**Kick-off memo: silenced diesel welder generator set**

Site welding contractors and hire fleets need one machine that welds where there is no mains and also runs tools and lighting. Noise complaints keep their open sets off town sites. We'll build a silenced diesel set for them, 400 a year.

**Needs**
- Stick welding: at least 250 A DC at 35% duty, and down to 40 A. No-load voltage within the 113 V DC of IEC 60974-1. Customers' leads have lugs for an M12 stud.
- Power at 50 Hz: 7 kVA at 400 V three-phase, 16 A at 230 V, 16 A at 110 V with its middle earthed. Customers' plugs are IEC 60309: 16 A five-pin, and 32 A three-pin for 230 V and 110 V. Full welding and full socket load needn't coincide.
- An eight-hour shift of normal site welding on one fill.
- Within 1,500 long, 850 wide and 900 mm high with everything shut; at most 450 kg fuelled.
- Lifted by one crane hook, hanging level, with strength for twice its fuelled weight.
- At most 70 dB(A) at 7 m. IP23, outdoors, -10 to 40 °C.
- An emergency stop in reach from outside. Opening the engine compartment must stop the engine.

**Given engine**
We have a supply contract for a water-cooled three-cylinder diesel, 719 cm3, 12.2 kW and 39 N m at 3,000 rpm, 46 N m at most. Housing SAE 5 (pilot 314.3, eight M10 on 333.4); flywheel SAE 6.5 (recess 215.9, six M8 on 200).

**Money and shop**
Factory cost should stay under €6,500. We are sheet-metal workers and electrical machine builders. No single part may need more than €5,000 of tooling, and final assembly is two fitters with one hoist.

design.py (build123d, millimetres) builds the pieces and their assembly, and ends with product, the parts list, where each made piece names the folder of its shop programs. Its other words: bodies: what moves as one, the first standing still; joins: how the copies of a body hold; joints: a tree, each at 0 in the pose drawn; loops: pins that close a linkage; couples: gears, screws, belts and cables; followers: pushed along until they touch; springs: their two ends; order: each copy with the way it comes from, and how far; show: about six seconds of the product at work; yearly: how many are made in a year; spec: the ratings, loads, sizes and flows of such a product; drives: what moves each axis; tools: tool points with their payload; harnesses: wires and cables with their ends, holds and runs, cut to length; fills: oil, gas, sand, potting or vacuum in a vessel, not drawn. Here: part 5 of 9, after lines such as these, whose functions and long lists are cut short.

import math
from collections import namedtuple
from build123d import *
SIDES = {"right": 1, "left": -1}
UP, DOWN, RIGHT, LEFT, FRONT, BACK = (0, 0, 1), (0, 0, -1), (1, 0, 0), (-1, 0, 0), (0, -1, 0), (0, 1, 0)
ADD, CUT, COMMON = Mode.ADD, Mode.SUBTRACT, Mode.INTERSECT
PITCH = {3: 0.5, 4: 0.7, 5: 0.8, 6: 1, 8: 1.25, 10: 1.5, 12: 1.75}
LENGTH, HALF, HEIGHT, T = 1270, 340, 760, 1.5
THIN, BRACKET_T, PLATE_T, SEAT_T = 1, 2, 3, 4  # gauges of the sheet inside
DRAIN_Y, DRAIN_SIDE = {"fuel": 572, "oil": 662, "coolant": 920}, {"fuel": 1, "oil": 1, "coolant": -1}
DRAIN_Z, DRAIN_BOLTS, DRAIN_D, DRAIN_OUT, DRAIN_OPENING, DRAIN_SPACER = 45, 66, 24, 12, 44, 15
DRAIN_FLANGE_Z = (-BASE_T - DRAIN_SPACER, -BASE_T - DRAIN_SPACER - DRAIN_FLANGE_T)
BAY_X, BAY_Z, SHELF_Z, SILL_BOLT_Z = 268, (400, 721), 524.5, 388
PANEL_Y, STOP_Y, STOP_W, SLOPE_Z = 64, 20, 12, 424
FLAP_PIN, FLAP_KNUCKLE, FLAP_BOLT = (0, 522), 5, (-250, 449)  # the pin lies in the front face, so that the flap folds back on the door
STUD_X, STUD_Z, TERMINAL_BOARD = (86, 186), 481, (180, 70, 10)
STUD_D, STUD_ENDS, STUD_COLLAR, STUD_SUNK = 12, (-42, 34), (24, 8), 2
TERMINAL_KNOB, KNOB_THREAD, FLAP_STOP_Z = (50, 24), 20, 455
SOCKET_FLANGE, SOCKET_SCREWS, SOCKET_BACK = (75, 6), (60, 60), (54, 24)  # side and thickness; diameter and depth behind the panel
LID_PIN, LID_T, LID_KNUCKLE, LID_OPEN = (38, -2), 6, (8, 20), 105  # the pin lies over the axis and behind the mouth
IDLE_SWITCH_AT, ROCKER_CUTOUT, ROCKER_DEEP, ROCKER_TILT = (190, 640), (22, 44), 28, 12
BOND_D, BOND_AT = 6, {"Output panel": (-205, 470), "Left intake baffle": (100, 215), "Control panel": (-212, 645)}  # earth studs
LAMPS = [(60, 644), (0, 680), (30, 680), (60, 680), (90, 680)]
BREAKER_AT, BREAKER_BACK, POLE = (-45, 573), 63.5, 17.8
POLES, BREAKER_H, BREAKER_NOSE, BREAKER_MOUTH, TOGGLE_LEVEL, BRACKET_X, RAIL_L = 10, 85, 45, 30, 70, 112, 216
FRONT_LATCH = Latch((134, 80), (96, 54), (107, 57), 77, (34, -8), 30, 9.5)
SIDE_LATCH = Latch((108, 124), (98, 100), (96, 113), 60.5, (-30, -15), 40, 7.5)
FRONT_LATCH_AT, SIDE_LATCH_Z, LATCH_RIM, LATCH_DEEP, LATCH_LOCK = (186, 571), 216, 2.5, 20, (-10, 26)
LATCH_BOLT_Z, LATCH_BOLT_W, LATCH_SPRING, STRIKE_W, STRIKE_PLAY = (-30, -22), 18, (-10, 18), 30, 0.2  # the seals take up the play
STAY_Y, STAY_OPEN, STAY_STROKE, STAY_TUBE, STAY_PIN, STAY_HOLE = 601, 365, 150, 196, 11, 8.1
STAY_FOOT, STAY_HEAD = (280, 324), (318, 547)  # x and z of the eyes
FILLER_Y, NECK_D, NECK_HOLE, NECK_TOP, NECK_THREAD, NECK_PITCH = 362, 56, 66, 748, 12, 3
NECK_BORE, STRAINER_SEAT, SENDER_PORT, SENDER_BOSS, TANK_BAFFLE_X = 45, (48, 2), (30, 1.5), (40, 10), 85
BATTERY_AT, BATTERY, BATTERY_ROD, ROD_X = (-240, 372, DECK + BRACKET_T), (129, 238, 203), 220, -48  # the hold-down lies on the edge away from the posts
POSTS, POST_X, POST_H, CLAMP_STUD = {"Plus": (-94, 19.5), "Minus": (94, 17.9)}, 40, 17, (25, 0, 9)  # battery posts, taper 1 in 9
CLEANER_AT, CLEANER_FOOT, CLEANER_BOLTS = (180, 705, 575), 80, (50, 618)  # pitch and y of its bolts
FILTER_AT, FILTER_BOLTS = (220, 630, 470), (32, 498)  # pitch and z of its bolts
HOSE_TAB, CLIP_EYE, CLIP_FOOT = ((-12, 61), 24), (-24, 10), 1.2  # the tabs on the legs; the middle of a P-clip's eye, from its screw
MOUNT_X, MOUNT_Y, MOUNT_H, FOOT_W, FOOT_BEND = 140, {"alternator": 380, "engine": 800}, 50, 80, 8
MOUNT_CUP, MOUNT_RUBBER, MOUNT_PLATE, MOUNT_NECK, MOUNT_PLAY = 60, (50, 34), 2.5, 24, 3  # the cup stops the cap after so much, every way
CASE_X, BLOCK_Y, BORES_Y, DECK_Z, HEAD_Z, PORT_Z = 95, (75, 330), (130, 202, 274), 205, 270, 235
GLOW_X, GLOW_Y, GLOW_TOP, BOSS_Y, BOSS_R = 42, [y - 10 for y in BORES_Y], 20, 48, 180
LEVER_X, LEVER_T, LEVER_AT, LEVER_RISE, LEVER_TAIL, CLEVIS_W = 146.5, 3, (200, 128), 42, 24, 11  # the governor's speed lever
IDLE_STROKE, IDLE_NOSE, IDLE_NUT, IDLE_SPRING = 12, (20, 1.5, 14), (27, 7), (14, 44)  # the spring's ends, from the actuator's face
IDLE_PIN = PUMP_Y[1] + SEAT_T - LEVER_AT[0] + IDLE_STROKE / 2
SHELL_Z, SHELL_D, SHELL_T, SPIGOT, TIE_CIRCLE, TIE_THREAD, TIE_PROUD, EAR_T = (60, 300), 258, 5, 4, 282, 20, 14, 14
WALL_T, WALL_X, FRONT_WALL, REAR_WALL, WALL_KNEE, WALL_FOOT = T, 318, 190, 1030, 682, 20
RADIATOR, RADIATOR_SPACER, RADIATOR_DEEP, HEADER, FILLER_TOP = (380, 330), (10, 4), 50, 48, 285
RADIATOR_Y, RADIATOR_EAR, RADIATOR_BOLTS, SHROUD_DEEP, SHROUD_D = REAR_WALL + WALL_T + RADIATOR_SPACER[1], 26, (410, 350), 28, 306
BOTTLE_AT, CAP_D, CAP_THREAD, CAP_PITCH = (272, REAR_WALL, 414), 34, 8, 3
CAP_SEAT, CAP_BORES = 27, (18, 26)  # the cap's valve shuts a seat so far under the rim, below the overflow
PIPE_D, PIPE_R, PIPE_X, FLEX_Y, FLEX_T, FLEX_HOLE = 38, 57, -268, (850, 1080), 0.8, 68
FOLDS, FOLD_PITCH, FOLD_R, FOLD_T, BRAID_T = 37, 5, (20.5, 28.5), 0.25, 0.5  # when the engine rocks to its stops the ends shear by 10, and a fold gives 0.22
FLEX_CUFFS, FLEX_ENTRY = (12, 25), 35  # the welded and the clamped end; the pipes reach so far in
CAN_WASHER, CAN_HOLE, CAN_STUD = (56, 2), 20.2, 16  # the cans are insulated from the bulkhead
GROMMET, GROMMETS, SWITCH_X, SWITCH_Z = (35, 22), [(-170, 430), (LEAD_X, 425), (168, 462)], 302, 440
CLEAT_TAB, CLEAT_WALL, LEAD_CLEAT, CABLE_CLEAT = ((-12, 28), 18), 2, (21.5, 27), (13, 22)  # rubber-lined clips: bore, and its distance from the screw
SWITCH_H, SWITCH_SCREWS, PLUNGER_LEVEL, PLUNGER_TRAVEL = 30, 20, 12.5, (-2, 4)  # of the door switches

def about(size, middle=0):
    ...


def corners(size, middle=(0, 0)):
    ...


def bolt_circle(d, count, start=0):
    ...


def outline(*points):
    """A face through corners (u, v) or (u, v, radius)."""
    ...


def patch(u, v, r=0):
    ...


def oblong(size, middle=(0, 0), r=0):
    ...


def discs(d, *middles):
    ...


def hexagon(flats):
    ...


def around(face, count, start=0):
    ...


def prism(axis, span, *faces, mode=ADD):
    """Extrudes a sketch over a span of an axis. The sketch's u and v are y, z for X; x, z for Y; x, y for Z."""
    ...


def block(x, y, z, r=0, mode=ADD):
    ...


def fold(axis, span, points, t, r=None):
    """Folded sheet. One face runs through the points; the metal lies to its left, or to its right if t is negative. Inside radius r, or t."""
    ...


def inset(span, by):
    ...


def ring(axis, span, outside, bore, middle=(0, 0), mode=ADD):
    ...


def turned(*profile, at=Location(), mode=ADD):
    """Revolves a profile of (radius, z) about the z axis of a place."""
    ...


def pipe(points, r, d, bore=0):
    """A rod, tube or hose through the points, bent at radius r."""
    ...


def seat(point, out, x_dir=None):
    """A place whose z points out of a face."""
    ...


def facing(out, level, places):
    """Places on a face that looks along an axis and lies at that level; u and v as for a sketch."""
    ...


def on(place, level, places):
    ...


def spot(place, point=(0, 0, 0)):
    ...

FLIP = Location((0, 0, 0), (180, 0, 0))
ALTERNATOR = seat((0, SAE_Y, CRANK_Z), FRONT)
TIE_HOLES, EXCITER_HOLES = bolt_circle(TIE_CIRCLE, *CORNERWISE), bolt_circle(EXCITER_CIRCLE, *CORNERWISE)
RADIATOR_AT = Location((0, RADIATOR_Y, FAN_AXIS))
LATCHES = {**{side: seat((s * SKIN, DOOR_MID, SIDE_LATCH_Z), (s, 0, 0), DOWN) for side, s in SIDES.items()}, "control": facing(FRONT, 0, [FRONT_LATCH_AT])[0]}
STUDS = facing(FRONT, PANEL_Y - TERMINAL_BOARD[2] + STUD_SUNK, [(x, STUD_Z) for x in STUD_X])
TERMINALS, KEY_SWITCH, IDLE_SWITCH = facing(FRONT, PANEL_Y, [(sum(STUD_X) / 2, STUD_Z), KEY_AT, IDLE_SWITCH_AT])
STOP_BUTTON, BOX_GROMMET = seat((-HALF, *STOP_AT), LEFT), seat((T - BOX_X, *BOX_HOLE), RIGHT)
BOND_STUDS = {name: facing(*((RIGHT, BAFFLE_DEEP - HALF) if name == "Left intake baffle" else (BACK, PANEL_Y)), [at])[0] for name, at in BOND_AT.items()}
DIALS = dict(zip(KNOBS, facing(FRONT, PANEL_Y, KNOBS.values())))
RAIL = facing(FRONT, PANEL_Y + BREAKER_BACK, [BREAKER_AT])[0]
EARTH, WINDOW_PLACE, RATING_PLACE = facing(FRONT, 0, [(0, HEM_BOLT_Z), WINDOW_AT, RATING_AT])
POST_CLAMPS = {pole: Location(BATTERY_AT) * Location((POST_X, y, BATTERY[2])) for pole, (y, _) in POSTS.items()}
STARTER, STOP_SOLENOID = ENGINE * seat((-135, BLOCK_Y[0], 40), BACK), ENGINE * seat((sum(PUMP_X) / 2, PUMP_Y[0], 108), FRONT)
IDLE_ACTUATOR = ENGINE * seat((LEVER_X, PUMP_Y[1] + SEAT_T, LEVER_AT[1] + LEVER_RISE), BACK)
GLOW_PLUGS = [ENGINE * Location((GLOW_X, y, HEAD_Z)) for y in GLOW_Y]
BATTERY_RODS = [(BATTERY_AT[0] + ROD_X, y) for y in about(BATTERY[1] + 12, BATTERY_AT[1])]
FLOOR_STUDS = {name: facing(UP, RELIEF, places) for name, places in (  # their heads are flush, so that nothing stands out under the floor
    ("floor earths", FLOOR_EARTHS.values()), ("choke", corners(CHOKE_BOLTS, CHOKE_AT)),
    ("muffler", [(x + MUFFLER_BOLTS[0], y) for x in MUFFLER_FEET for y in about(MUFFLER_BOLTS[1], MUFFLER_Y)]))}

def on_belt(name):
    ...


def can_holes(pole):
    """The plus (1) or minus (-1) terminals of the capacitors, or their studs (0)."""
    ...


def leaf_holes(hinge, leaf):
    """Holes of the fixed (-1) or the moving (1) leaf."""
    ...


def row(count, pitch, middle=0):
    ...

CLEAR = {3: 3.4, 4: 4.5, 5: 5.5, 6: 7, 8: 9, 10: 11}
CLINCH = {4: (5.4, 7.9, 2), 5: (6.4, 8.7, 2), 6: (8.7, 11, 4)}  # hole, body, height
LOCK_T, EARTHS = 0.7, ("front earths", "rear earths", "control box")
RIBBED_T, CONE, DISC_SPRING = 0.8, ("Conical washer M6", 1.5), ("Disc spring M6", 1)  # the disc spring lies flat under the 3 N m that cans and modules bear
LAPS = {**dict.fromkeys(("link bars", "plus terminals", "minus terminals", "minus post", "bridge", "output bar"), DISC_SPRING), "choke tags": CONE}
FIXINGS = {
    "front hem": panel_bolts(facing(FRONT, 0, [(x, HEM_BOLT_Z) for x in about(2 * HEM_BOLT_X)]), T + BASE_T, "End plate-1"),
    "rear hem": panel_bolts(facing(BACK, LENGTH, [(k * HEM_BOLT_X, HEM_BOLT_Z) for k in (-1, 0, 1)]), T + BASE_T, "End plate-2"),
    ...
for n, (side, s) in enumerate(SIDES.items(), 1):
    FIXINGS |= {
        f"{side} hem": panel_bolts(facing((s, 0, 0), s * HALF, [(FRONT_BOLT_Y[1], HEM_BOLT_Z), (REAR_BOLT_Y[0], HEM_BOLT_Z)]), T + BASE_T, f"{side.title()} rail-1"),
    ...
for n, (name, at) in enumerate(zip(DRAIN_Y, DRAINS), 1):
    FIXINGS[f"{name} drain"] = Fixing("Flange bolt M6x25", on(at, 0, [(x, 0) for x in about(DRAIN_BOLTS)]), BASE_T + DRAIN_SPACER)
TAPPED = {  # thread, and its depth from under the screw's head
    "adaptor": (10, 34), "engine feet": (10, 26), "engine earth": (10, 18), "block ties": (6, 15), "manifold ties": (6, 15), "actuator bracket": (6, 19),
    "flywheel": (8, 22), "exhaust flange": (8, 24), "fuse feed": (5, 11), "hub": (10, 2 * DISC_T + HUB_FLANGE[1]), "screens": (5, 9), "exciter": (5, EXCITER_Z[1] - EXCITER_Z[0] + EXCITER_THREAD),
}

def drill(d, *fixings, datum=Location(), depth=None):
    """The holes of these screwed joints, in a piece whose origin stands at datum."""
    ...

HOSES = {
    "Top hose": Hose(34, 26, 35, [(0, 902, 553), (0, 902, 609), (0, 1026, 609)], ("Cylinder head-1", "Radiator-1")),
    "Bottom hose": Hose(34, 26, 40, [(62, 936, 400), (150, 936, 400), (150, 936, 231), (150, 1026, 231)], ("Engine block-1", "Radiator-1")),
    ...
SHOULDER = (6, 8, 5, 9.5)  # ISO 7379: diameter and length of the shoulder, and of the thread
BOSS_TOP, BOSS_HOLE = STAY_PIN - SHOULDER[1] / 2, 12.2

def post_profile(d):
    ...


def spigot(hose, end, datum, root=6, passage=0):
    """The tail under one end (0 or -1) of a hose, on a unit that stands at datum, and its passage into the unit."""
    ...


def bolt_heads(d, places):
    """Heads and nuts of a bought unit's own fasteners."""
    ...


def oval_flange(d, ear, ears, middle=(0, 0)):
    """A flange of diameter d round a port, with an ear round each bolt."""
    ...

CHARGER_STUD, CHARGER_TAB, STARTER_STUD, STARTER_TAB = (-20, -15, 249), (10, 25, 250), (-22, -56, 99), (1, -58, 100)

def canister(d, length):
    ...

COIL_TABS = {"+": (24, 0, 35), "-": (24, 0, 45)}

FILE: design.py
def solenoid(d, length):
    with BuildPart() as coil:
        add(canister(d, length))
        prism("X", (d / 2 - 1, 29), *[oblong((6.3, 0.8), at[1:]) for at in COIL_TABS.values()])
    return coil.part


def make_stop_solenoid():
    ears = [(0, y) for y in about(48)]
    with BuildPart() as coil:
        add(solenoid(36, 62))
        prism("Z", (0, 3), oval_flange(38, 14, ears))
        bolt_heads(5, facing(UP, 3, ears))
    return coil.part


def make_idle_actuator():
    d, _, long = IDLE_NOSE
    with BuildPart() as coil:
        add(solenoid(38, 58))
        prism("Z", (-long, 0), *discs(d))
        turned((0, -long), (5.05, -long), (5.05, 3), (9.05, 3), (9.05, 31 + IDLE_STROKE), (0, 31 + IDLE_STROKE), mode=CUT)
    return coil.part


def make_idle_plunger():
    collar = -IDLE_SPRING[1]
    with BuildPart() as plunger:
        turned((0, collar - 2), (9, collar - 2), (9, collar), (5, collar), (5, 3), (9, 3), (9, 31), (0, 31))
        for s in SIDES.values():  # clevis
            prism("X", (s * (LEVER_T / 2 + 0.2), s * CLEVIS_W / 2), outline((-6, collar - 2), (-6, -IDLE_PIN - 6, 5), (6, -IDLE_PIN - 6, 5), (6, collar - 2)))
        prism("X", about(CLEVIS_W), *discs(5.05, (0, -IDLE_PIN)), mode=CUT)
    return plunger.part


def make_clevis_pin():
    groove = (-CLEVIS_W - 0.9, -CLEVIS_W - 0.1)  # for a DIN 6799 4 clip
    with BuildPart() as pin:
        turned(*shank(5, CLEVIS_W + 3), (4, 0), (4, 1.5, 0.5), (0, 1.5))
        ring("Z", groove, 6, 4, mode=CUT)
    return pin.part


def make_spring(d, wire, turns, long):
    """A compression spring as fitted, with ground ends."""
    coil = Wire([Edge.make_helix(long / turns, long, (d - wire) / 2)])
    with BuildPart() as spring:
        with BuildSketch(Plane(coil @ 0, z_dir=coil % 0)) as section:
            Circle(wire / 2)
        sweep(section.sketch.faces(), path=coil, is_frenet=True)
        split(bisect_by=Plane.XY.offset(0.02))
        split(bisect_by=Plane.XY.offset(long - 0.02), keep=Keep.BOTTOM)
    return spring.part


def make_starter():
    ears, switch = [(0, 48), (28, -42)], (-12, -52)
    with BuildPart() as starter:
        prism("Z", (0, 10), oval_flange(74, 20, ears))
        bolt_heads(8, facing(UP, 10, ears))
        turned((0, 0), (34, 0), (34, 36), (38, 36), (38, 140), (36.5, 140), (36.5, 154, 4), (12, 154), (12, 160, 2), (0, 160))  # drive housing, yoke and brush cover
        bolt_heads(5, facing(UP, 154, bolt_circle(52, 2, 45)))
        turned((0, 0), (19, 0), (19, 30), (22, 30), (22, 82), (20, 82), (20, 95, 3), (0, 95), at=Location(switch))  # solenoid switch
        turned((0, -6), (7.5, -6), (7.5, 0), (4, 0), (4, 12), (0, 12), at=Location(STARTER_STUD))
        prism("Z", (94, 105), oblong((6.3, 0.8), STARTER_TAB[:2]))
    return starter.part


def make_glow_plug():
    with BuildPart() as glow:
        turned((0, -42), (2, -42, 1.5), (2, -22), (4, -20), (4, -13), (5, -12), (5, 0), (5, 15), (4, 15), (4, GLOW_TOP - 1), (2, GLOW_TOP - 1), (2, GLOW_TOP + 6), (0, GLOW_TOP + 6))
        prism("Z", (0, 10), hexagon(12))
    return glow.part


def make_glow_rail():
    with BuildPart() as rail:
        prism("Z", (HEAD_Z + GLOW_TOP - 1, HEAD_Z + GLOW_TOP), patch(about(10, GLOW_X), (GLOW_Y[0] - 6, GLOW_Y[-1] + 6), 4) - discs(4.2, *[(GLOW_X, y) for y in GLOW_Y]))
    return rail.part


def engine_switch(flats):
    with BuildPart() as switch:
        turned((0, 0), (6, 0), (6, 4), (flats / 2 - 1, 4), (flats / 2 - 1, 22, 3), (0, 22))
        prism("Z", (4, 13), hexagon(flats))
        block(about(6.3), about(0.8), (22, 32))
    return switch.part


def make_dipstick():
    with BuildPart() as stick:
        pipe([(0, 0, 0), (85, 0, 0), (85, 0, 70)], 30, 10)
        ring("X", about(5, 85), 28, 18, (0, 82))
    return stick.part



def make_radiator():
    (w, h), middle = RADIATOR, RADIATOR_DEEP / 2
    tubes = [(x, middle) for x in row(37, 10)]
    with BuildPart() as radiator:
        prism("Z", about(h), *[oblong((3, 32), at) for at in tubes])  # the fins between them stay undrawn
        prism("X", about(w), *[oblong((RADIATOR_DEEP, HEADER), (middle, z), 6) for z in about(h + HEADER)])
        for s in SIDES.values():
            fold("Z", about(h + 50), [(s * w / 2, RADIATOR_DEEP - 4), (s * w / 2, 0), (s * (w / 2 + RADIATOR_EAR), 0)], 2 * s)
        prism("Z", (h / 2 + HEADER, FILLER_TOP), *discs(CAP_D, (0, middle)))
        prism("X", about(w - 4), *[oblong((RADIATOR_DEEP - 4, HEADER - 4), (middle, z), 4) for z in about(h + HEADER)], mode=CUT)
        prism("Z", about(h + 4), *[oblong((2, 31), at) for at in tubes], mode=CUT)
        for bore, floor in zip(CAP_BORES, (h / 2 + HEADER - 2, FILLER_TOP - CAP_SEAT)):
            prism("Z", (floor, FILLER_TOP), *discs(bore, (0, middle)), mode=CUT)
        spigot("Top hose", -1, RADIATOR_AT, 11, 14)
        spigot("Bottom hose", -1, RADIATOR_AT, 11, 14)
        spigot("Overflow hose", 0, RADIATOR_AT, 7, 12)
        spigot("Coolant drain hose", 0, RADIATOR_AT, 7, 12)
        drill(CLEAR[6], "radiator", datum=RADIATOR_AT)
    return radiator.part


def make_radiator_cap():
    with BuildPart() as cap:
        turned((CAP_D / 2, -CAP_THREAD), (22, -CAP_THREAD), (22, 6, 3), (0, 6), (0, 0), (CAP_D / 2, 0))
        prism("Z", (0, 3), oblong((66, 18), r=8))
        turned((0, -CAP_SEAT), (12, -CAP_SEAT), (12, 4 - CAP_SEAT), (8, 4 - CAP_SEAT), (8, 0), (0, 0))  # sprung pressure valve, with the vacuum valve in it
    return cap.part


def make_overflow_bottle():
    with BuildPart() as bottle:
        block(about(52), (-76, 0), (0, 140), 8)
        block(about(48), (-74, -2), (2, 138), 6, mode=CUT)
        block(about(46), (-3, 0), (-28, 1))
        prism("Z", (140, 154), *discs(34, (0, -38)))
        spigot("Overflow hose", -1, Location(BOTTLE_AT))
        prism("Z", (10, 140), *discs(9, (0, -38)))  # dip tube
        prism("Z", (10, 160), *discs(6, (0, -38)), mode=CUT)
        prism("Z", (130, 160), *discs(2, (0, -26)), mode=CUT)  # vent
        drill(CLEAR[6], "bottle", datum=Location(BOTTLE_AT))
    return bottle.part


def make_air_cleaner():
    with BuildPart() as cleaner:
        turned((0, -62), (55, -62, 6), (55, 75), (59, 75), (59, 112, 8), (0, 112), at=seat((0, 0, 0), RIGHT))
        block(about(CLEANER_FOOT), (-100, 10), (55, 60), 6)
        block(about(CLEANER_FOOT), (-30, 10), (40, 55))
        pipe([(45, 0, -40), (45, 0, -95)], 0, 42, 36)  # inlet
        ring("X", (-8, 20), 114, 100)  # band of the bracket
        prism("X", (62, 92), *around(patch((54, 63), about(12), 2), 3, 30))  # catches of the end cap
        turned((0, -56), (11, -56), (11, -70), (5, -88), (0, -88), at=Location((93, 0, 0)))  # dust valve
        ring("X", (-8, 108), 104, 82, mode=CUT)  # dusty air, round the paper
        prism("X", (-58, -12), *discs(100), mode=CUT)  # clean air, within it and behind it
        prism("X", (-12, 100), *discs(46), mode=CUT)
        prism("Z", (-60, -42), *discs(36, (45, 0)), mode=CUT)
        spigot("Air hose", 0, Location(CLEANER_AT), 8, 20)
        drill(CLEAR[6], "air cleaner", datum=Location(CLEANER_AT))
    return cleaner.part


def make_fuel_filter():
    with BuildPart() as fuel_filter:
        block(about(50), (-32, 25), (-14, 14), 4)
        block(about(52), (-37, -32), (-4, 40))
        turned((0, -14), (26, -14), (26, -100, 10), (6, -100), (6, -108), (0, -108))  # bowl and water tap
        block(about(22), about(3), (-116, -106))
        prism("Z", (-26, -14), discs(60)[0] - discs(8, *bolt_circle(64, 12)))  # ring nut
        bolt_heads(6, facing(UP, 14, [(-10, 8)]))  # bleed screw
        prism("X", (25, 31), oval_flange(16, 7, [(0, 24)]))  # lever of the cock
        turned((0, -97), (23, -97, 8), (23, -14), (16, -14), (16, -70), (0, -70), mode=CUT)  # the bowl round the cartridge, and its drillings
        prism("Z", (-15, 5), oblong((5, 9), (-19.5, 0)), mode=CUT)
        prism("Z", (-66, 6), *discs(14), mode=CUT)
        spigot("Suction hose", -1, Location(FILTER_AT), passage=9)
        spigot("Feed hose", 0, Location(FILTER_AT), passage=24)
        drill(CLEAR[6], "fuel filter", datum=Location(FILTER_AT))
    return fuel_filter.part


def make_fuel_sender():
    with BuildPart() as sender:
        turned((0, -138), (11, -138), (11, -11), (15, -11), (15, 0), (20, 0), (20, 3), (0, 3))
        prism("Z", (3, 12), hexagon(32))
        block(about(18), (-22, 8), (12, 29), 1)
        block(about(14.4), (-22, -10), about(13.4, 20.5), mode=CUT)  # socket, Superseal 2
        prism("Y", (-20, -10), *[oblong((1.5, 0.8), (x, 20.5)) for x in about(6)])
    return sender.part


def make_fuel_strainer():
    r, rim, high = NECK_BORE / 2 - 0.5, STRAINER_SEAT[0] / 2 - 0.1, STRAINER_SEAT[1] - 0.1
    with BuildPart() as basket:  # the gauze in its windows stays undrawn
        turned((0, -90), (r - 4, -90, 3), (r, 0), (rim, 0, 0.5), (rim, high), (r - 1.5, high), (r - 5.5, -88.5), (0, -88.5))
        prism("Z", (-82, -18), *around(patch((10, r), about(12)), 6), mode=CUT)
    return basket.part


def make_fuel_cap():
    with BuildPart() as cap:
        turned((NECK_D / 2, -NECK_THREAD), (43, -NECK_THREAD), (45, 0, 2), (44, 4, 2), (30, 6, 2), (22, 17, 4), (0, 19), (0, 0), (NECK_D / 2, 0))
        prism("Z", (-NECK_THREAD, 6), *discs(24, *bolt_circle(108, 8)), mode=CUT)  # finger grips
    return cap.part


FLEX_L = FLEX_Y[1] - FLEX_Y[0]
FOLDS_Z = about(FOLDS * FOLD_PITCH, (FLEX_L + FLEX_CUFFS[0] - FLEX_CUFFS[1]) / 2)


def make_flex_joint():  # the round crests and roots of its folds are drawn flat
    r, (root, crest), flank, slit = PIPE_D / 2, FOLD_R, FOLD_PITCH / 4, FLEX_L - FLEX_CUFFS[1]
    crests = row(FOLDS, FOLD_PITCH, sum(FOLDS_Z) / 2)
    inside, outside = [[p for z in crests for p in ((root + t, z - flank - t), (crest + t, z - flank - t), (crest + t, z + flank + t), (root + t, z + flank + t))] for t in about(FOLD_T)]
    welded, clamped = [(r, 0), (r, FLEX_CUFFS[0])], [(r, slit), (r - 0.1, slit + 2), (r - 0.1, FLEX_L)]  # the slit end is drawn in by its clamp
    with BuildPart() as joint:
        turned(*[(x + FLEX_T, z) for x, z in welded], (outside[0][0], FOLDS_Z[0] - 1), *outside, (outside[0][0], FOLDS_Z[1] + 1), *[(x + FLEX_T, z) for x, z in clamped],
               *clamped[::-1], (inside[0][0], FOLDS_Z[1] + 1), *inside[::-1], (inside[0][0], FOLDS_Z[0] - 1), *welded[::-1])
        block(about(2), about(2 * PIPE_D), (FLEX_L - 20, FLEX_L), mode=CUT)
    return joint.part


def make_flex_braid():  # knitted wire, which damps the folds; drawn smooth
    cuff, sleeve = PIPE_D / 2 + FLEX_T, FOLD_R[1] + FOLD_T
    half = [(cuff, -7), (cuff, -4), (sleeve - 2, -2, 2), (sleeve, 0, 2)]
    inside = [(r, FOLDS_Z[0] + z, *corner) for r, z, *corner in half] + [(r, FOLDS_Z[1] - z, *corner) for r, z, *corner in half[::-1]]
    with BuildPart() as braid:
        turned(*[(r + BRAID_T, z + math.copysign(BRAID_T, z - FLEX_L / 2), *corner) for r, z, *corner in inside], *inside[::-1])
    return braid.part


def make_battery():
    w, long, high = BATTERY
    with BuildPart() as battery:
        prism("Z", (0, high), oblong((w - 4, long - 4), r=4) + [oblong((w, 4), (0, y)) for y in row(5, 36)])  # case, ribbed between the cells
        for z in ((0, 16), (high - 22, high)):  # foot and lid
            prism("Z", z, oblong((w, long), r=6))
        fillet(battery.edges().group_by(Axis.Z)[-1], 3)
        for y, d in POSTS.values():
            turned(*post_profile(d), at=Location((POST_X, y, high)))
        prism("Z", (high, high + 4), *discs(20, *[(-16, y) for y in row(6, 36)]))
    return battery.part


MOUNT_LIP = (2 * MOUNT_PLATE + MOUNT_RUBBER[1] + MOUNT_PLAY, MOUNT_H - MOUNT_PLATE - MOUNT_PLAY)


def make_mount_foot():
    r, wall, lip = MOUNT_CUP / 2, MOUNT_RUBBER[0] / 2 + MOUNT_PLAY, MOUNT_NECK / 2 + MOUNT_PLAY
    with BuildPart() as cup:
        turned((0, -28), (5, -28), (5, 0), (r, 0, 3), (r, MOUNT_LIP[1], 3), (lip, MOUNT_LIP[1]), (lip, MOUNT_LIP[0]), (wall, MOUNT_LIP[0]), (wall, MOUNT_PLATE), (0, MOUNT_PLATE))
        prism("Y", about(MOUNT_CUP), *discs(5, (0, 2 * MOUNT_PLATE + 1)), mode=CUT)  # drains
    return cup.part


def make_mount_rubber():
    d, high = MOUNT_RUBBER
    with BuildPart() as rubber:
        prism("Z", (MOUNT_PLATE, MOUNT_PLATE + high), *discs(d))
    return rubber.part


def make_mount_cap():
    r, neck, low, t = MOUNT_RUBBER[0] / 2, MOUNT_NECK / 2, MOUNT_PLATE + MOUNT_RUBBER[1], MOUNT_PLATE
    with BuildPart() as cap:  # the lip of the cup lies between its two plates
        turned((0, low), (r, low), (r, low + t), (neck, low + t), (neck, MOUNT_H - t), (r, MOUNT_H - t), (r, MOUNT_H), (5, MOUNT_H), (5, MOUNT_H - 11), (0, MOUNT_H - 11))
    return cap.part


def make_hose(name):
    d, bore, r, way, _ = HOSES[name]
    with BuildPart() as hose:
        pipe(way, r, d, bore - 0.3)  # stretched by the tails
    return hose.part


def make_clip(d):
    with BuildPart() as clip:
        ring("Z", about(9), d + 1.4, d)
        ring("Y", about(14), 7, 5.6, (d / 2 + 3.8, 0))  # housing of the worm
    return clip.part


def make_p_clip():
    x, r = CLIP_EYE
    with BuildPart() as clip:
        prism("Z", (0, CLIP_FOOT), outline((x, -6), (7, -6, 5), (7, 6, 5), (x, 6)) - discs(6.4))
        prism("Y", about(12), *discs(2 * r, CLIP_EYE))
        prism("Y", about(12), *discs(2 * r - CLIP_FOOT, CLIP_EYE), mode=CUT)
    return clip.part


def make_cable_clip(bore, reach):
    r = bore / 2 + CLEAT_WALL
    with BuildPart() as clip:
        prism("Z", (0, CLIP_FOOT), outline((-reach, -7.5), (8, -7.5, 6), (8, 7.5, 6), (-reach, 7.5)) - discs(6.4))
        prism("Y", about(15), *discs(2 * r, (-reach, r)))
        prism("Y", about(15), *discs(2 * r - CLIP_FOOT, (-reach, r)), mode=CUT)
    return clip.part


def make_clip_liner(bore, reach):
    r = bore / 2 + CLEAT_WALL
    with BuildPart() as liner:
        ring("Y", about(18), 2 * r - CLIP_FOOT, bore, (-reach, r))
    return liner.part


def make_grommet(hole, bore, sheet):
    r = hole / 2
    with BuildPart() as grommet:
        turned((bore / 2, -sheet - 3), (r - 0.5, -sheet - 3), (r + 1.2, -sheet - 0.5), (r + 1.2, -sheet), (r, -sheet), (r, 0), (r + 4, 0), (r + 4, 3, 2), (bore / 2, 3))
    return grommet.part


# Door furniture, bought

def hinge_leaf(hinge, leaf):
    k, pitch = hinge.knuckle, hinge.length / 5
    with BuildPart() as part:
        block((leaf * (k / 2 + 0.2), leaf * hinge.width / 2), about(hinge.length), (0, T))
        for n in (-2, 0, 2) if leaf < 0 else (-1, 1):
            span = about(pitch - 0.2 * (leaf > 0), n * pitch)
            block((0, leaf * k), span, (0, T))
            prism("Y", span, *discs(k, (0, k / 2)))
        prism("Y", about(hinge.length), *discs(k - 2 * T + 0.06 * (leaf > 0), (0, k / 2)), mode=ADD if leaf < 0 else CUT)
        prism("Z", (0, T), *discs(hinge.hole, *leaf_holes(hinge, leaf)), mode=CUT)
    return part.part


def flap_leaf(moving):
    """A leaf of the flap's continuous hinge, about its pin."""
    long, r = 2 * BAY_X - 11, FLAP_KNUCKLE / 2
    plate, root = (patch((r - 1, r), (-22, -r - 0.2)), patch((r - 1, r), (-r - 1, 0))) if moving else (patch((r + 0.2, 42), (r - 1, r)), patch((0, r + 1), (r - 1, r)))
    with BuildPart() as leaf:
        prism("X", about(long), plate)
        for n in range(moving - 7, 8, 2):
            prism("X", about(long / 15 - 0.2 * moving, n * long / 15), root, *discs(FLAP_KNUCKLE))
        prism("X", about(long), *discs(2.5 + 0.06 * moving), mode=CUT if moving else ADD)
        if not moving:
            drill(CLINCH[4][0], "flap hinge", datum=Location((0, *FLAP_PIN)))
    return leaf.part


def latch_cup(latch, heel, slot):
    """The cup, the pivot pin and the bolt's guide behind it, with the post that the spring bears on."""
    (low, high), end = LATCH_BOLT_Z, latch.cup[0] / 2
    prism("Z", (-LATCH_DEEP - T, 0), oblong(latch.cup, r=12))
    prism("Z", (-LATCH_DEEP, 0), oblong((latch.cup[0] - 2 * T, latch.cup[1] - 2 * T), r=12 - T), mode=CUT)
    block((heel, end), about(LATCH_BOLT_W + 6), (low - 3, -LATCH_DEEP - T))
    block((heel, end), about(LATCH_BOLT_W + 0.2), (low - 0.1, high + 0.1), mode=CUT)
    block((LATCH_SPRING[0] - 4, LATCH_SPRING[0]), about(7), (low - 1, high + 1))
    block(slot, about(11), (high, -LATCH_DEEP), mode=CUT)
    prism("Y", about(latch.cup[1] - T), *discs(4, latch.pivot))


def latch_bolt(latch, heel):
    low, high = LATCH_BOLT_Z
    prism("Y", about(LATCH_BOLT_W), outline((heel, low), (latch.tip - 8, low), (latch.tip, high - 1), (latch.tip, high), (heel, high)))
    block((LATCH_SPRING[0] - 4, LATCH_SPRING[1]), about(7.6), LATCH_BOLT_Z, mode=CUT)


def make_control_latch_case():
    (w, h), (x, z), lift = FRONT_LATCH.flange, FRONT_LATCH.pivot, math.radians(FRONT_LATCH.lift)
    with BuildPart() as case:
        with BuildSketch() as flange:
            Circle(w / 2)
            Rectangle(w, h, mode=COMMON)
            fillet(flange.vertices().filter_by(lambda v: abs(v.Y) > h / 3), 12)
        extrude(amount=LATCH_RIM)
        fillet(case.edges().group_by(Axis.Z)[-1], 1.5)
        prism("Z", (0, LATCH_RIM), oblong((FRONT_LATCH.cup[0] - 2 * T, FRONT_LATCH.cup[1] - 2 * T), r=12 - T), mode=CUT)
        latch_cup(FRONT_LATCH, -30, (x - (z - LATCH_BOLT_Z[1] - 0.1) * math.tan(lift) - T / math.cos(lift), x + T))
        block((-30, -18 - FRONT_LATCH.travel), about(LATCH_BOLT_W + 2), inset(LATCH_BOLT_Z, -1))
        drill(CLEAR[3], "control latch", datum=LATCHES["control"])
    return case.part


def make_control_latch_paddle():
    x, z = FRONT_LATCH.pivot
    with BuildPart() as paddle:
        block((-8, x + 6), about(42), (-2, T), 5)
        prism("Y", about(42), *discs(9, (x, z)), patch(about(6, x - 2), (z, 0)))
        prism("Y", about(10), patch(about(2 * T, x), (z - 18, z)), *discs(5, (x, z - 18)))  # finger that draws the bolt
        prism("Y", about(42), *discs(4.1, (x, z)), mode=CUT)
    return paddle.part


def make_control_latch_bolt():
    with BuildPart() as bolt:
        latch_bolt(FRONT_LATCH, -18)
        block((FRONT_LATCH.pivot[0] - 2.5, FRONT_LATCH.pivot[0] + 13), about(11), LATCH_BOLT_Z, mode=CUT)
    return bolt.part


def make_side_latch_case():
    lug = SIDE_LATCH.pivot[0] - 5
    with BuildPart() as case:
        prism("Z", (0, LATCH_RIM), oblong(SIDE_LATCH.flange, r=4) - patch((lug - 3, 46), about(SIDE_LATCH.cup[1] - 2 * T), 12 - T))
        latch_cup(SIDE_LATCH, lug, (lug - 3 - SIDE_LATCH.travel, lug))
        for y in about(86):  # rests of the paddle
            block((2, 8), about(6, y), (-LATCH_DEEP, -5.5))
        drill(CLEAR[4], "right latch", datum=LATCHES["right"])
    return case.part


def make_side_latch_paddle():
    x, z = SIDE_LATCH.pivot
    with BuildPart() as paddle:
        prism("Y", about(92), patch((x - 5, 12), (-5.5, -0.5), 2.5), patch(about(4, x), (z, -3)), *discs(9, (x, z)))  # its upper edge pushes the bolt's lug
        prism("Y", about(92), *discs(4.1, (x, z)), mode=CUT)
        prism("Z", (-6, 0), *discs(18, LATCH_LOCK), mode=CUT)
    return paddle.part


def make_side_latch_lock():
    with BuildPart() as lock:
        turned((0, -16), (9, -16), (9, -0.5), (13, -0.5), (13, 4, 2), (0, 4))
        block(about(9), about(2), (0, 4), mode=CUT)
    return lock.part


def make_side_latch_bolt():
    lug = SIDE_LATCH.pivot[0] - 5
    with BuildPart() as bolt:
        latch_bolt(SIDE_LATCH, lug - 3)
        block((lug - 3, lug), about(10), (LATCH_BOLT_Z[1], -T))
    return bolt.part


def make_latch_spring():
    return make_spring(7, 0.8, 10, LATCH_SPRING[1] - LATCH_SPRING[0])


def stay_eye(x, neck):
    prism("Z", about(6), *discs(12, (x, 0)), oblong((abs(neck), 9.6), (x + neck / 2, 0)))
    prism("Z", about(6), *discs(6.1, (x, 0)), mode=CUT)


def make_stay_tube():
    groove = [(7.5, STAY_TUBE - 10), (6.9, STAY_TUBE - 9), (7.5, STAY_TUBE - 8)]
    with BuildPart() as tube:
        turned((0, 13), (5.4, 13), (5.4, 16), (7.5, 16, 2), *groove, (7.5, STAY_TUBE, 1.5), (3.1, STAY_TUBE), (3.1, 22), (0, 22), at=seat((0, 0, 0), RIGHT))
        stay_eye(0, 13)
    return tube.part


def make_stay_rod():
    inner = STAY_STROKE + 24
    with BuildPart() as rod:
        turned((0, inner), (3, inner), (3, STAY_OPEN - 16), (5.4, STAY_OPEN - 16), (5.4, STAY_OPEN - 13), (0, STAY_OPEN - 13), at=seat((0, 0, 0), RIGHT))
        stay_eye(STAY_OPEN, -13)
    return rod.part


# Controls and outlets, bought. Their z points out of the panel's face.

def make_potentiometer():
    with BuildPart() as body:
        turned((0, -T - 10), (12, -T - 10), (12, -T), (4, -T), (4, 6.5), (3.05, 6.5), (3.05, -3), (0, -3))
        prism("Z", (-7, -6.5), *[oblong((2.5, 10), (7.5 * k, -13)) for k in (-1, 0, 1)])
    return body.part


def make_potentiometer_shaft():
    with BuildPart() as shaft:
        prism("Z", (-2.95, 22), *discs(6))
    return shaft.part


def make_knob():
    with BuildPart() as knob:
        turned((8, 1), (16, 1), (16, 4), (13, 5), (12, 24, 2), (0, 24), (0, 22), (3, 22), (3, 8), (8, 8))
        prism("Z", (7, 24), *discs(4, *bolt_circle(27, 12, 15)), mode=CUT)
        block(about(1), (3, 12), (23.5, 24), mode=CUT)
    return knob.part


def panel_device(rim, pocket, floor):
    with BuildPart() as head:  # 22 mm device
        turned((0, -28), (9, -28), (9, -20), (8.5, -20), (8.5, -16), (11, -16), (11, 0), (15, 0), (15, rim, 1.5), (pocket / 2 + 0.1, rim), (pocket / 2 + 0.1, floor), (0, floor))
    return head.part


def make_key_switch():
    return panel_device(9, 19, 2)


def make_key():
    with BuildPart() as key:
        prism("Z", (2.05, 10.5), *discs(19))
        prism("X", about(2), patch(about(8), (10, 24)), oblong((24, 20), (0, 32), 7) - discs(5, (0, 37)))
    return key.part


def make_stop_switch():
    return panel_device(11, 18, 3)


def make_stop_button():
    with BuildPart() as head:
        turned((0, 8), (9, 8), (9, 20), (20, 20, 1.5), (20, 39, 9), (0, 39))
    return head.part


def make_contact_block():
    hook = [(9.1, -28), (10.3, -28), (10.3, -17), (9.1, -17), (8.55, -19.95), (9.1, -19.95)]
    with BuildPart() as contacts:
        block(about(30), about(30), (-31, -28), 2)
        prism("Y", about(8), *[outline(*[(s * x, z) for x, z in hook[::s]]) for s in SIDES.values()])
        prism("Z", (-55, -31), *[oblong((9.7, 38), (x, 0)) for x in about(10)])
        prism("Z", (-50, -45), *[oblong((4.5, 12), at) for at in corners((10, 38))], mode=CUT)
    return contacts.part


def make_lamp():
    with BuildPart() as lamp:
        turned((0, -24), (5, -24), (5, -12), (6, -12), (6, 0), (8, 0), (8, 2), (4, 2), (3, 3.5, 1), (0, 3.5))
    return lamp.part


def make_meter():
    with BuildPart() as meter:  # meter 48
        block(about(48), about(48), (0, 8), 2)
        block(about(38), (-11, 19), (7.5, 8), mode=CUT)
        block(about(44.6), about(44.6), (-40, 0))
        block(about(10.3), about(6.2, 10), (-40, -34), mode=CUT)  # socket, JST XH 3
    return meter.part


def make_meter_clip():
    with BuildPart() as clip:
        prism("Z", (-T - 10, -T), oblong((50, 50), r=2) - oblong((44.6, 44.6)))
    return clip.part


def make_breaker_rail():
    half = [(17.5, 4.5), (13.5, 4.5), (13.5, -2)]
    with BuildPart() as rail:  # DIN rail 35 x 7.5
        fold("X", about(RAIL_L), half + [(-y, z) for y, z in half[::-1]], -1, 0.5)
        drill(CLEAR[4], "rail", datum=RAIL)
    return rail.part


def make_breaker(poles, on_comb):
    wide = poles * POLE
    with BuildPart() as case:
        prism("X", about(wide), patch(about(BREAKER_H), (0, 49.5)), patch(about(BREAKER_NOSE), (0, TOGGLE_LEVEL + 3.5)))
        prism("X", about(wide), patch(about(32), (0, 5.5)), patch(about(35.2), (4.4, 5.5)), mode=CUT)  # DIN foot
        prism("Z", about(8, BREAKER_MOUTH), *[oblong((9, 16), (x, BREAKER_H / 2)) for x in row(poles, POLE)], mode=CUT)
        for k, x in enumerate(row(poles, POLE)):  # below, so many plug-in terminals for the comb, and then screw terminals
            high, mouth = (1.46, (4.5, 18)) if k < on_comb else (8, (9, 16))
            prism("Z", about(high, BREAKER_MOUTH), oblong(mouth, (x, -BREAKER_H / 2)), mode=CUT)
        prism("X", about(wide - 6), *discs(12.1, (0, TOGGLE_LEVEL)), outline((0, -5), (14, 4), (-14, 4)).translate((0, TOGGLE_LEVEL)), mode=CUT)
    return case.part


def make_breaker_toggle(poles):
    with BuildPart() as toggle:
        prism("X", about(poles * POLE - 6.2), *discs(12), patch(about(4), (0, 15), 1).rotate(Axis.Z, -30))
    return toggle.part


ROCKER_TAGS = {str(n): (0, y, -ROCKER_DEEP - 6) for n, y in enumerate(about(12), 1)}


def make_idle_switch():
    wide, high = [size - 0.1 for size in ROCKER_CUTOUT]
    barb = [(high / 2 - 1, -14), (high / 2, -14), (high / 2 + 0.6, -T), (high / 2 - 0.4, -T)]
    with BuildPart() as case:
        block(about(wide), about(high), (-ROCKER_DEEP, 0))
        block(about(wide + 4), about(high + 5), (0, 3), 2)
        for s in SIDES.values():  # sprung barbs behind the panel
            block(about(12), (s * (high / 2 - 2), s * high / 2), (-13, 0), mode=CUT)
            prism("X", about(10), outline(*[(s * y, z) for y, z in barb[::s]]))
        prism("X", about(16.2), *discs(34.2), mode=CUT)
        prism("X", about(wide), *discs(3))
        prism("Z", (-ROCKER_DEEP - 7, -ROCKER_DEEP), *[oblong((2.8, 0.8), at[:2]) for at in ROCKER_TAGS.values()])
    return case.part


def make_idle_switch_rocker():
    with BuildPart() as rocker:
        prism("X", about(16), (discs(34)[0] - discs(120, (0, 67)) - discs(3.1)).rotate(Axis.Z, -ROCKER_TILT))
    return rocker.part

def make_socket(shroud, inside, circle, pins, pin, deep, earth_angle):
    """IEC 60309 panel socket for a plug of these sizes; its keyway is at the bottom."""
    (side, flange), (back_d, back) = SOCKET_FLANGE, SOCKET_BACK
    mouth = flange + deep
    with BuildPart() as socket:
        prism("Z", (0, flange), oblong((side, side), r=6) - discs(CLEAR[4], *corners(SOCKET_SCREWS)))
        turned((0, -back), (back_d / 2, -back), (back_d / 2, 0), (shroud / 2 + 4, 0), (shroud / 2 + 4, mouth, 1), (0, mouth))
        block(about(13), (-shroud / 2 - 9, 0), (flange, mouth))
        prism("Z", (flange - 1, mouth), discs(shroud + 1.4)[0] - discs(inside - 2.5)[0], patch(about(7), (-shroud / 2 - 6.6, -shroud / 2)), mode=CUT)
        earth, *live = bolt_circle(circle, pins, earth_angle)
        prism("Z", (flange - 2, mouth), *discs(pin + 2.2, earth), *discs(pin + 0.2, *live), mode=CUT)
        prism("Z", (-back, -back / 2), *discs(7, earth, *live), mode=CUT)  # terminals
        (high, level), (knuckle, wide) = (LID_PIN[0], mouth + LID_PIN[1]), LID_KNUCKLE
        for s in SIDES.values():  # lugs of the lid's hinge
            prism("X", (s * (wide / 2 + 0.2), s * (wide / 2 + 4)), outline((shroud / 2, mouth - 20), (high + knuckle / 2, mouth - 8, 3), (high + knuckle / 2, mouth, 1), (shroud / 2, mouth)))
        prism("X", about(wide + 8), *discs(2.5, (high, level)))
    return socket.part


def make_socket_lid(size):
    """Shut by the spring in its knuckle; when it is open, its hook lies behind the lug of the plug and keeps that in."""
    r, (knuckle, wide) = size.shroud / 2 + 4, LID_KNUCKLE
    with BuildPart() as lid:
        turned((r - 3, 0), (r, 0), (r, LID_T, 2), (0, LID_T), (0, LID_T - 2), (r - 3, LID_T - 2))
        prism("X", about(wide), *discs(knuckle, LID_PIN), outline((r - 4, 0.5), (LID_PIN[0] + 3, 0.5), (LID_PIN[0] + 3, LID_T, 4), (r - 4, LID_T)))
        block(about(22), (-r - 8, 4 - r), (LID_T - 3, LID_T), 3)  # finger tab
        block(about(10), (-r - 8, -r - 5.5), (-2, LID_T - 3))  # hook
        prism("X", about(wide), *discs(2.6, LID_PIN), mode=CUT)
    return lid.part


def make_door_switch():
    with BuildPart() as body:
        block((-55, 26), about(31), (0, SWITCH_H), 2)
        prism("X", (10, 22), *discs(10.1, (0, PLUNGER_LEVEL)), mode=CUT)
        prism("X", (22, 26), *discs(8.1, (0, PLUNGER_LEVEL)), mode=CUT)
        prism("Z", (0, SWITCH_H), *discs(4.3, *[(0, y) for y in about(SWITCH_SCREWS)]), mode=CUT)
    return body.part


def make_door_switch_plunger():
    with BuildPart() as plunger:  # pressed in by the shut door
        prism("X", (12, 18), *discs(10, (0, PLUNGER_LEVEL)))
        prism("X", (18, HALF - SWITCH_X), *discs(8, (0, PLUNGER_LEVEL)))
    return plunger.part


# Fasteners

FLANGE_HEAD = {5: (8, 5.4, 11.8), 6: (10, 6.6, 14.2), 8: (13, 8.1, 18), 10: (15, 9.2, 22.3)}  # DIN 6921: flats, height, flange
FLANGE_BOLTS = [(5, 10), (6, 12), (6, 16), (6, 25), (8, 20), (10, 16), (10, 20), (10, 30)]
PAN_HEAD = {3: (5.6, 2.4), 4: (8, 3.1), 5: (9.5, 3.7)}
PAN_SCREWS = [(3, 6), (4, 6), (4, 12), (4, 16), (4, 35), (5, 10)]
NUTS = {3: (5.5, 2.4), 4: (7, 3.2), 6: (10, 5.2), 8: (13, 6.8), 10: (17, 8), 12: (18, 10.8)}
LOCK_NUTS = {3: 4, 4: 5, 6: 7, 8: 9.2}  # height over the nylon ring


def shank(d, length):
    return [(0, -length), (0.4 * d, -length), (d / 2, 0.1 * d - length), (d / 2, 0)]


def make_flange_bolt(d, length):
    flats, high, flange = FLANGE_HEAD[d]
    with BuildPart() as bolt:
        turned(*shank(d, length), (flange / 2, 0), (flange / 2, d / 6), (flats / 2 - 0.5, d / 3), (0, d / 3))
        prism("Z", (0, high), hexagon(flats))
    return bolt.part


def make_hex_bolt(d, length, high):
    with BuildPart() as bolt:
        turned(*shank(d, length), (0, 0))
        prism("Z", (0, high), hexagon(NUTS[d][0]))
    return bolt.part


def make_pan_screw(d, length):
    head, high = PAN_HEAD[d]
    with BuildPart() as screw:
        turned(*shank(d, length), (head / 2, 0), (head / 2, high, high / 2), (0, high))
        prism("Z", (high / 2, high), oblong((d, d / 5)), oblong((d / 5, d)), mode=CUT)
    return screw.part


def make_cap_screw(d, length, head, key):
    with BuildPart() as screw:
        turned(*shank(d, length), (head / 2, 0), (head / 2, 0.9 * d), (0.45 * head, d), (0, d))
        prism("Z", (0.45 * d, d), hexagon(key), mode=CUT)
    return screw.part


def make_button_screw():
    with BuildPart() as screw:
        turned(*shank(4, 12), (3.8, 0), (3.8, 2.2, 1.9), (0, 2.2))
        prism("Z", (0.8, 2.2), hexagon(2.5), mode=CUT)
    return screw.part


def make_shoulder_screw():
    d, long, size, reach = SHOULDER
    with BuildPart() as screw:
        turned(*shank(size, long + reach)[:-1], (size / 2, -long), (d / 2, -long), (d / 2, 0), (5, 0), (5, 4.5, 0.5), (0, 4.5))
        prism("Z", (2, 4.5), hexagon(3), mode=CUT)
    return screw.part


def make_nut(d, flats, high):
    with BuildPart() as nut:
        prism("Z", (0, high), hexagon(flats) - discs(d))
    return nut.part


def make_lock_nut(d):
    (flats, low), high = NUTS[d], LOCK_NUTS[d]
    with BuildPart() as nut:
        add(make_nut(d, flats, low))
        turned((d / 2, low), (0.47 * flats, low), (0.4 * flats, high), (d / 2, high))
    return nut.part


def make_terminal_knob():
    (d, high), neck = TERMINAL_KNOB, 15
    with BuildPart() as knob:
        turned((STUD_D / 2, 0), (neck, 0), (neck, high / 2, 3), (d / 2, high / 2, 2), (d / 2, high, 3), (0, high), (0, KNOB_THREAD), (STUD_D / 2, KNOB_THREAD))
        prism("Z", (0, high), *discs(14, *bolt_circle(d + 4, 7, 90)), mode=CUT)  # finger grips
    return knob.part


def make_clinch_nut(d):
    hole, body, high = CLINCH[d]
    with BuildPart() as nut:
        turned((d / 2, -0.9), (hole / 2, -0.9), (hole / 2, 0), (body / 2, 0), (body / 2, high), (d / 2, high))
    return nut.part


def make_lock_washer():  # DIN 6797 A 6.4, pressed flat
    with BuildPart() as washer:
        ring("Z", (0, LOCK_T), 11, 6.4)
        prism("Z", (0, LOCK_T), *around(patch((4.4, 6), about(1.6)), 8), mode=CUT)
    return washer.part


def make_ring(bore, outside, high):
    with BuildPart() as part:
        ring("Z", (0, high), outside, bore)
    return part.part


def make_rod(d, length):
    with BuildPart() as rod:
        turned(*shank(d, length), (0, 0))
    return rod.part


def make_bond_stud():
    with BuildPart() as stud:
        turned(*[(r, -z) for r, z in shank(BOND_D, 12)], (0, 0))
    return stud.part


def make_e_clip(groove, outside):
    with BuildPart() as clip:
        prism("Z", (0, 0.7), discs(outside)[0] - discs(groove)[0] - patch((0, outside), about(0.82 * groove)))
    return clip.part


def make_blind_rivet():
    grip = FIXINGS["rating plate"].grip
    with BuildPart() as rivet:
        turned((0, -grip - 2.4), (1.7, -grip - 2.4, 0.6), (1.7, -grip), (1.2, -grip), (1.2, 0), (2.5, 0), (2.5, 1, 0.8), (0, 1))
    return rivet.part


def make_drain_plug():
    with BuildPart() as plug:
        turned(*shank(16, 12), (10.5, 0), (10.5, 3), (0, 3))
        prism("Z", (3, 9), hexagon(17))
    return plug.part


# Copies of the fasteners, by kind, by screwed joint and by the piece that carries them

PLACES, SCREWS_OF, NUTS_OF, CARRIED = {}, {}, {}, {}


def number(kind, place):
    PLACES.setdefault(kind, []).append(place)
    return f"{kind}-{len(PLACES[kind])}"


for name, fixing in FIXINGS.items():
    SCREWS_OF[name] = [number(fixing.screw if isinstance(fixing.screw, str) else fixing.screw[k], at) for k, at in enumerate(fixing.seats) if fixing.screw]
    NUTS_OF[name] = [number(fixing.nut, at * Location((0, 0, -fixing.grip)) * FLIP) for at in fixing.seats if fixing.nut]
    for k, nut in enumerate(NUTS_OF[name] if fixing.host else []):
        CARRIED.setdefault(fixing.host if isinstance(fixing.host, str) else fixing.host[k], []).append(nut)


def nut_stack(name, places, level, *kinds):
    """Washers and nuts, each with its height, on studs that point along z."""
    for k, (kind, high) in enumerate(kinds):
        NUTS_OF[name, k] = [number(kind, at * Location((0, 0, level))) for at in places]
        level += high


TIE_RODS = on(ALTERNATOR, SHELL_Z[1] + EAR_T + TIE_PROUD, TIE_HOLES)
CAPACITORS = facing(FRONT, FRONT_WALL - CAN_WASHER[1], can_holes(0))
PILOT_LAMPS = facing(FRONT, PANEL_Y, LAMPS)
STAY_BOSSES, STAY_PINS = [facing(BACK, STAY_Y - STAY_PIN, [(s * x, z) for s in SIDES.values()]) for x, z in (STAY_FOOT, STAY_HEAD)]
STAY_SCREWS = [number("Shoulder screw", at * Location((0, 0, BOSS_TOP + SHOULDER[1]))) for at in STAY_BOSSES]
nut_stack("tie rods", TIE_RODS, -TIE_PROUD, ("Washer M8", 1.6), ("Lock nut M8", LOCK_NUTS[8]))
nut_stack("earth", [EARTH], 0, ("Washer M8", 1.6), ("Thin nut M8", 4), ("Washer M8", 1.6), ("Nut M8", 6.8))
nut_stack("battery", facing(UP, BATTERY_AT[2], BATTERY_RODS), BATTERY[2] + BRACKET_T, ("Lock nut M6", LOCK_NUTS[6]))
nut_stack("capacitors", [at * FLIP for at in CAPACITORS], CAN_WASHER[1] + WALL_T, ("Can nut", CAN_STUD + 1))
nut_stack("studs inside", [at * FLIP for at in STUDS], TERMINAL_BOARD[2] - STUD_SUNK, ("Washer M12", 2.5), ("Nut M12", 10.8), ("Washer M12", 2.5), ("Spring washer M12", 2.5), ("Nut M12", 10.8))  # the cable's lug lies on the first brass nut
nut_stack("studs outside", STUDS, STUD_COLLAR[1], ("Washer M12", 2.5), ("Washer M12", 2.5), ("Spring washer M12", 2.5), ("Terminal knob", TERMINAL_KNOB[1]))  # the lead's lug goes between the brass washers
nut_stack("bonds", BOND_STUDS.values(), T, ("Lock washer M6", LOCK_T), ("Nut M6", 5.2))
STUDS_OF = {name: [number("Floor stud", at) for at in places] for name, places in FLOOR_STUDS.items()}
nut_stack("floor earths", FLOOR_STUDS["floor earths"], T, ("Lock washer M6", LOCK_T), ("Nut M6", 5.2))
for name, foot in (("choke", BRACKET_T), ("muffler", PLATE_T)):
    nut_stack(name, FLOOR_STUDS[name], T + foot, CONE, ("Nut M6", 5.2))
nut_stack("dials", DIALS.values(), 0, ("Thin nut M8", 4))
nut_stack("lamps", [at * FLIP for at in PILOT_LAMPS], T, ("Lamp nut", 4))
nut_stack("key", [KEY_SWITCH * FLIP], T, ("Switch nut", 7))
nut_stack("stop", [STOP_BUTTON * FLIP], T, ("Switch nut", 7))
nut_stack("posts", [at * Location(CLAMP_STUD) for at in POST_CLAMPS.values()], 0, ("Nut M8", 6.8))
nut_stack("starter", [STARTER * Location(STARTER_STUD)], 0, ("Nut M8", 6.8))
nut_stack("charger", [on_belt("charger") * Location(CHARGER_STUD) * FLIP], 0, ("Nut M6", 5.2))
nut_stack("glow plugs", GLOW_PLUGS, GLOW_TOP, ("Nut M4", 3.2))
nut_stack("actuator", [IDLE_ACTUATOR * FLIP], SEAT_T, ("Actuator nut", IDLE_NUT[1]))
nut_stack("radiator", FIXINGS["radiator"].seats, WALL_T - FIXINGS["radiator"].grip, ("Radiator spacer", RADIATOR_SPACER[1]))
nut_stack("window", [at * FLIP for at in FIXINGS["window"].seats], FIXINGS["window"].grip, ("Washer M4", 0.8), ("Lock nut M4", LOCK_NUTS[4]))
nut_stack("flywheel", FIXINGS["flywheel"].seats, -RIBBED_T, ("Ribbed washer M8", RIBBED_T))
for name in DRAIN_Y:
    nut_stack(f"{name} drain", FIXINGS[f"{name} drain"].seats, DRAIN_FLANGE_Z[0], ("Drain spacer", DRAIN_SPACER))
for name in EARTHS:
    nut_stack(name, FIXINGS[name].seats, -LOCK_T, ("Lock washer M6", LOCK_T))
for name, washer in LAPS.items():
    nut_stack(name, FIXINGS[name].seats, -washer[1], washer)
CLIPS = {name: [number(f"Hose clip {hose.d} mm", seat(a, (Vector(b) - Vector(a)).normalized()) * Location((0, 0, 9))) for a, b in (hose.way[:2], hose.way[:-3:-1])] for name, hose in HOSES.items()}


# Pieces

GREEN, BLACK, ZINC, YELLOW_ZINC = "#a4cc20 paint", "#1c1a22 paint", "zinc steel", "brass"


def made(material, finish, names, **more):
    return {name: {"folder": name.lower().replace(" ", "_"), "material": material, "finish": finish, **more} for name in names.split(", ")}


def bought(name, material, finish, grams, **more):
    return {piece: {"bought": name, "material": material, "finish": finish, "grams": g, **more} for piece, g in grams.items()}


def thread(male, d, z, pitch=None, at=Location()):
    return {"male": male, "d": d, "pitch": pitch or PITCH[d], "from": spot(at, (0, 0, z[0])), "to": spot(at, (0, 0, z[1]))}


def tapped(datum, *fixings):
    return [thread(False, TAPPED[name][0], (-FIXINGS[name].grip, -TAPPED[name][1]), at=datum.inverse() * at) for name in fixings for at in FIXINGS[name].seats]


def tapped_at(d, z, places):
    return [thread(False, d, z, at=Location(at)) for at in places]


DIESEL = "diesel engine, 3 cylinders, water cooled, 719 cm3, 12.2 kW at 3000 rpm, SAE 5 housing, SAE 6.5 flywheel, 12 V start"
MOUNT = "captive cup engine mount 60 x 50, chloroprene 55 Shore A, travel 3 every way, M10 stud and M10 hole 11 deep"
SIDE_LOCK = "locking paddle slam latch 108 x 124"
IDLER = "pull solenoid 38 with clevis and return spring, 12 V 1.5 A, stroke 12, 25 N, nose M20 x 1.5"
PIECES = {
    **made("mild steel S235", BLACK, "Floor, Right rail, Left rail, End plate, Mount member, Bulkhead member, Rail gusset, Arch seat, Battery tray, Battery clamp, Engine foot, Stator shell, Alternator foot, Sling lug, Stator tab"),
    **made("mild steel S235", GREEN, "Arch beam, Arch leg, Arch foot, Tank rail, Radiator stay, Cleaner bracket, Filter bracket, Hose tab, Wall tab, Handle, Handle pad, Stay bracket, Stay pin, Stay boss"),
    **made("structural steel S355", GREEN, "Lifting loop"),
    **made("mild steel S235", ZINC, "Drain boss, Drain flange, Actuator bracket"),
    **made("mild steel S235", BLACK, "Drain nipple, Fuel nipple, Filler neck, Sender boss"),
    **made("mild steel S235", "dark grey paint", "Muffler shell, Muffler head, Muffler baffle, Muffler end, Muffler foot, Muffler inlet, Tailpipe, Tailpipe stay, Exhaust pipe, Exhaust flange"),
    **made("steel DC01", GREEN, "Front panel, Rear panel, Right intake baffle, Left intake baffle, Roof, Right roof stiffener, Left roof stiffener, Well wall, Well floor, Right door, Left door, Door duct, Door rib, Door stiffener"),
    **made("steel DC01", GREEN, "Control hood, Control box, Door stop, Panel frame, Output panel, Flap tab, Flap stop, Terminal flap, Control door, Front bulkhead, Wall rib, Short wall rib, Cross rib, Rear bulkhead, Fan shroud, Pad shield"),
    **made("steel DC01", BLACK, "Control panel, Tank cover, Tank trough, Right belt guard, Left belt guard, Upper belt guard, Lead box, Fan screen"),
    **made("steel DC01", "steel", "Tank baffle"),
    **made("steel DC01", ZINC, "Breaker bracket, Choke frame"),
    **made("foam", "black foam", "Front lining, Rear lining, Roof lining, Skirt lining, Door lining, Duct lining, Intake ring"),
    **made("foam", "black rubber", "Jamb seal, Head seal, Sill seal, Door seal, Loop seal, Window gasket, Radiator pad"),  # closed-cell EPDM sponge
    **made("acrylic", "clear", "Window"),
    **made("aluminium 5052-H32", "aluminium", "Rating plate"),
    **made("aluminium A356", BLACK, "Adaptor, End bracket"),
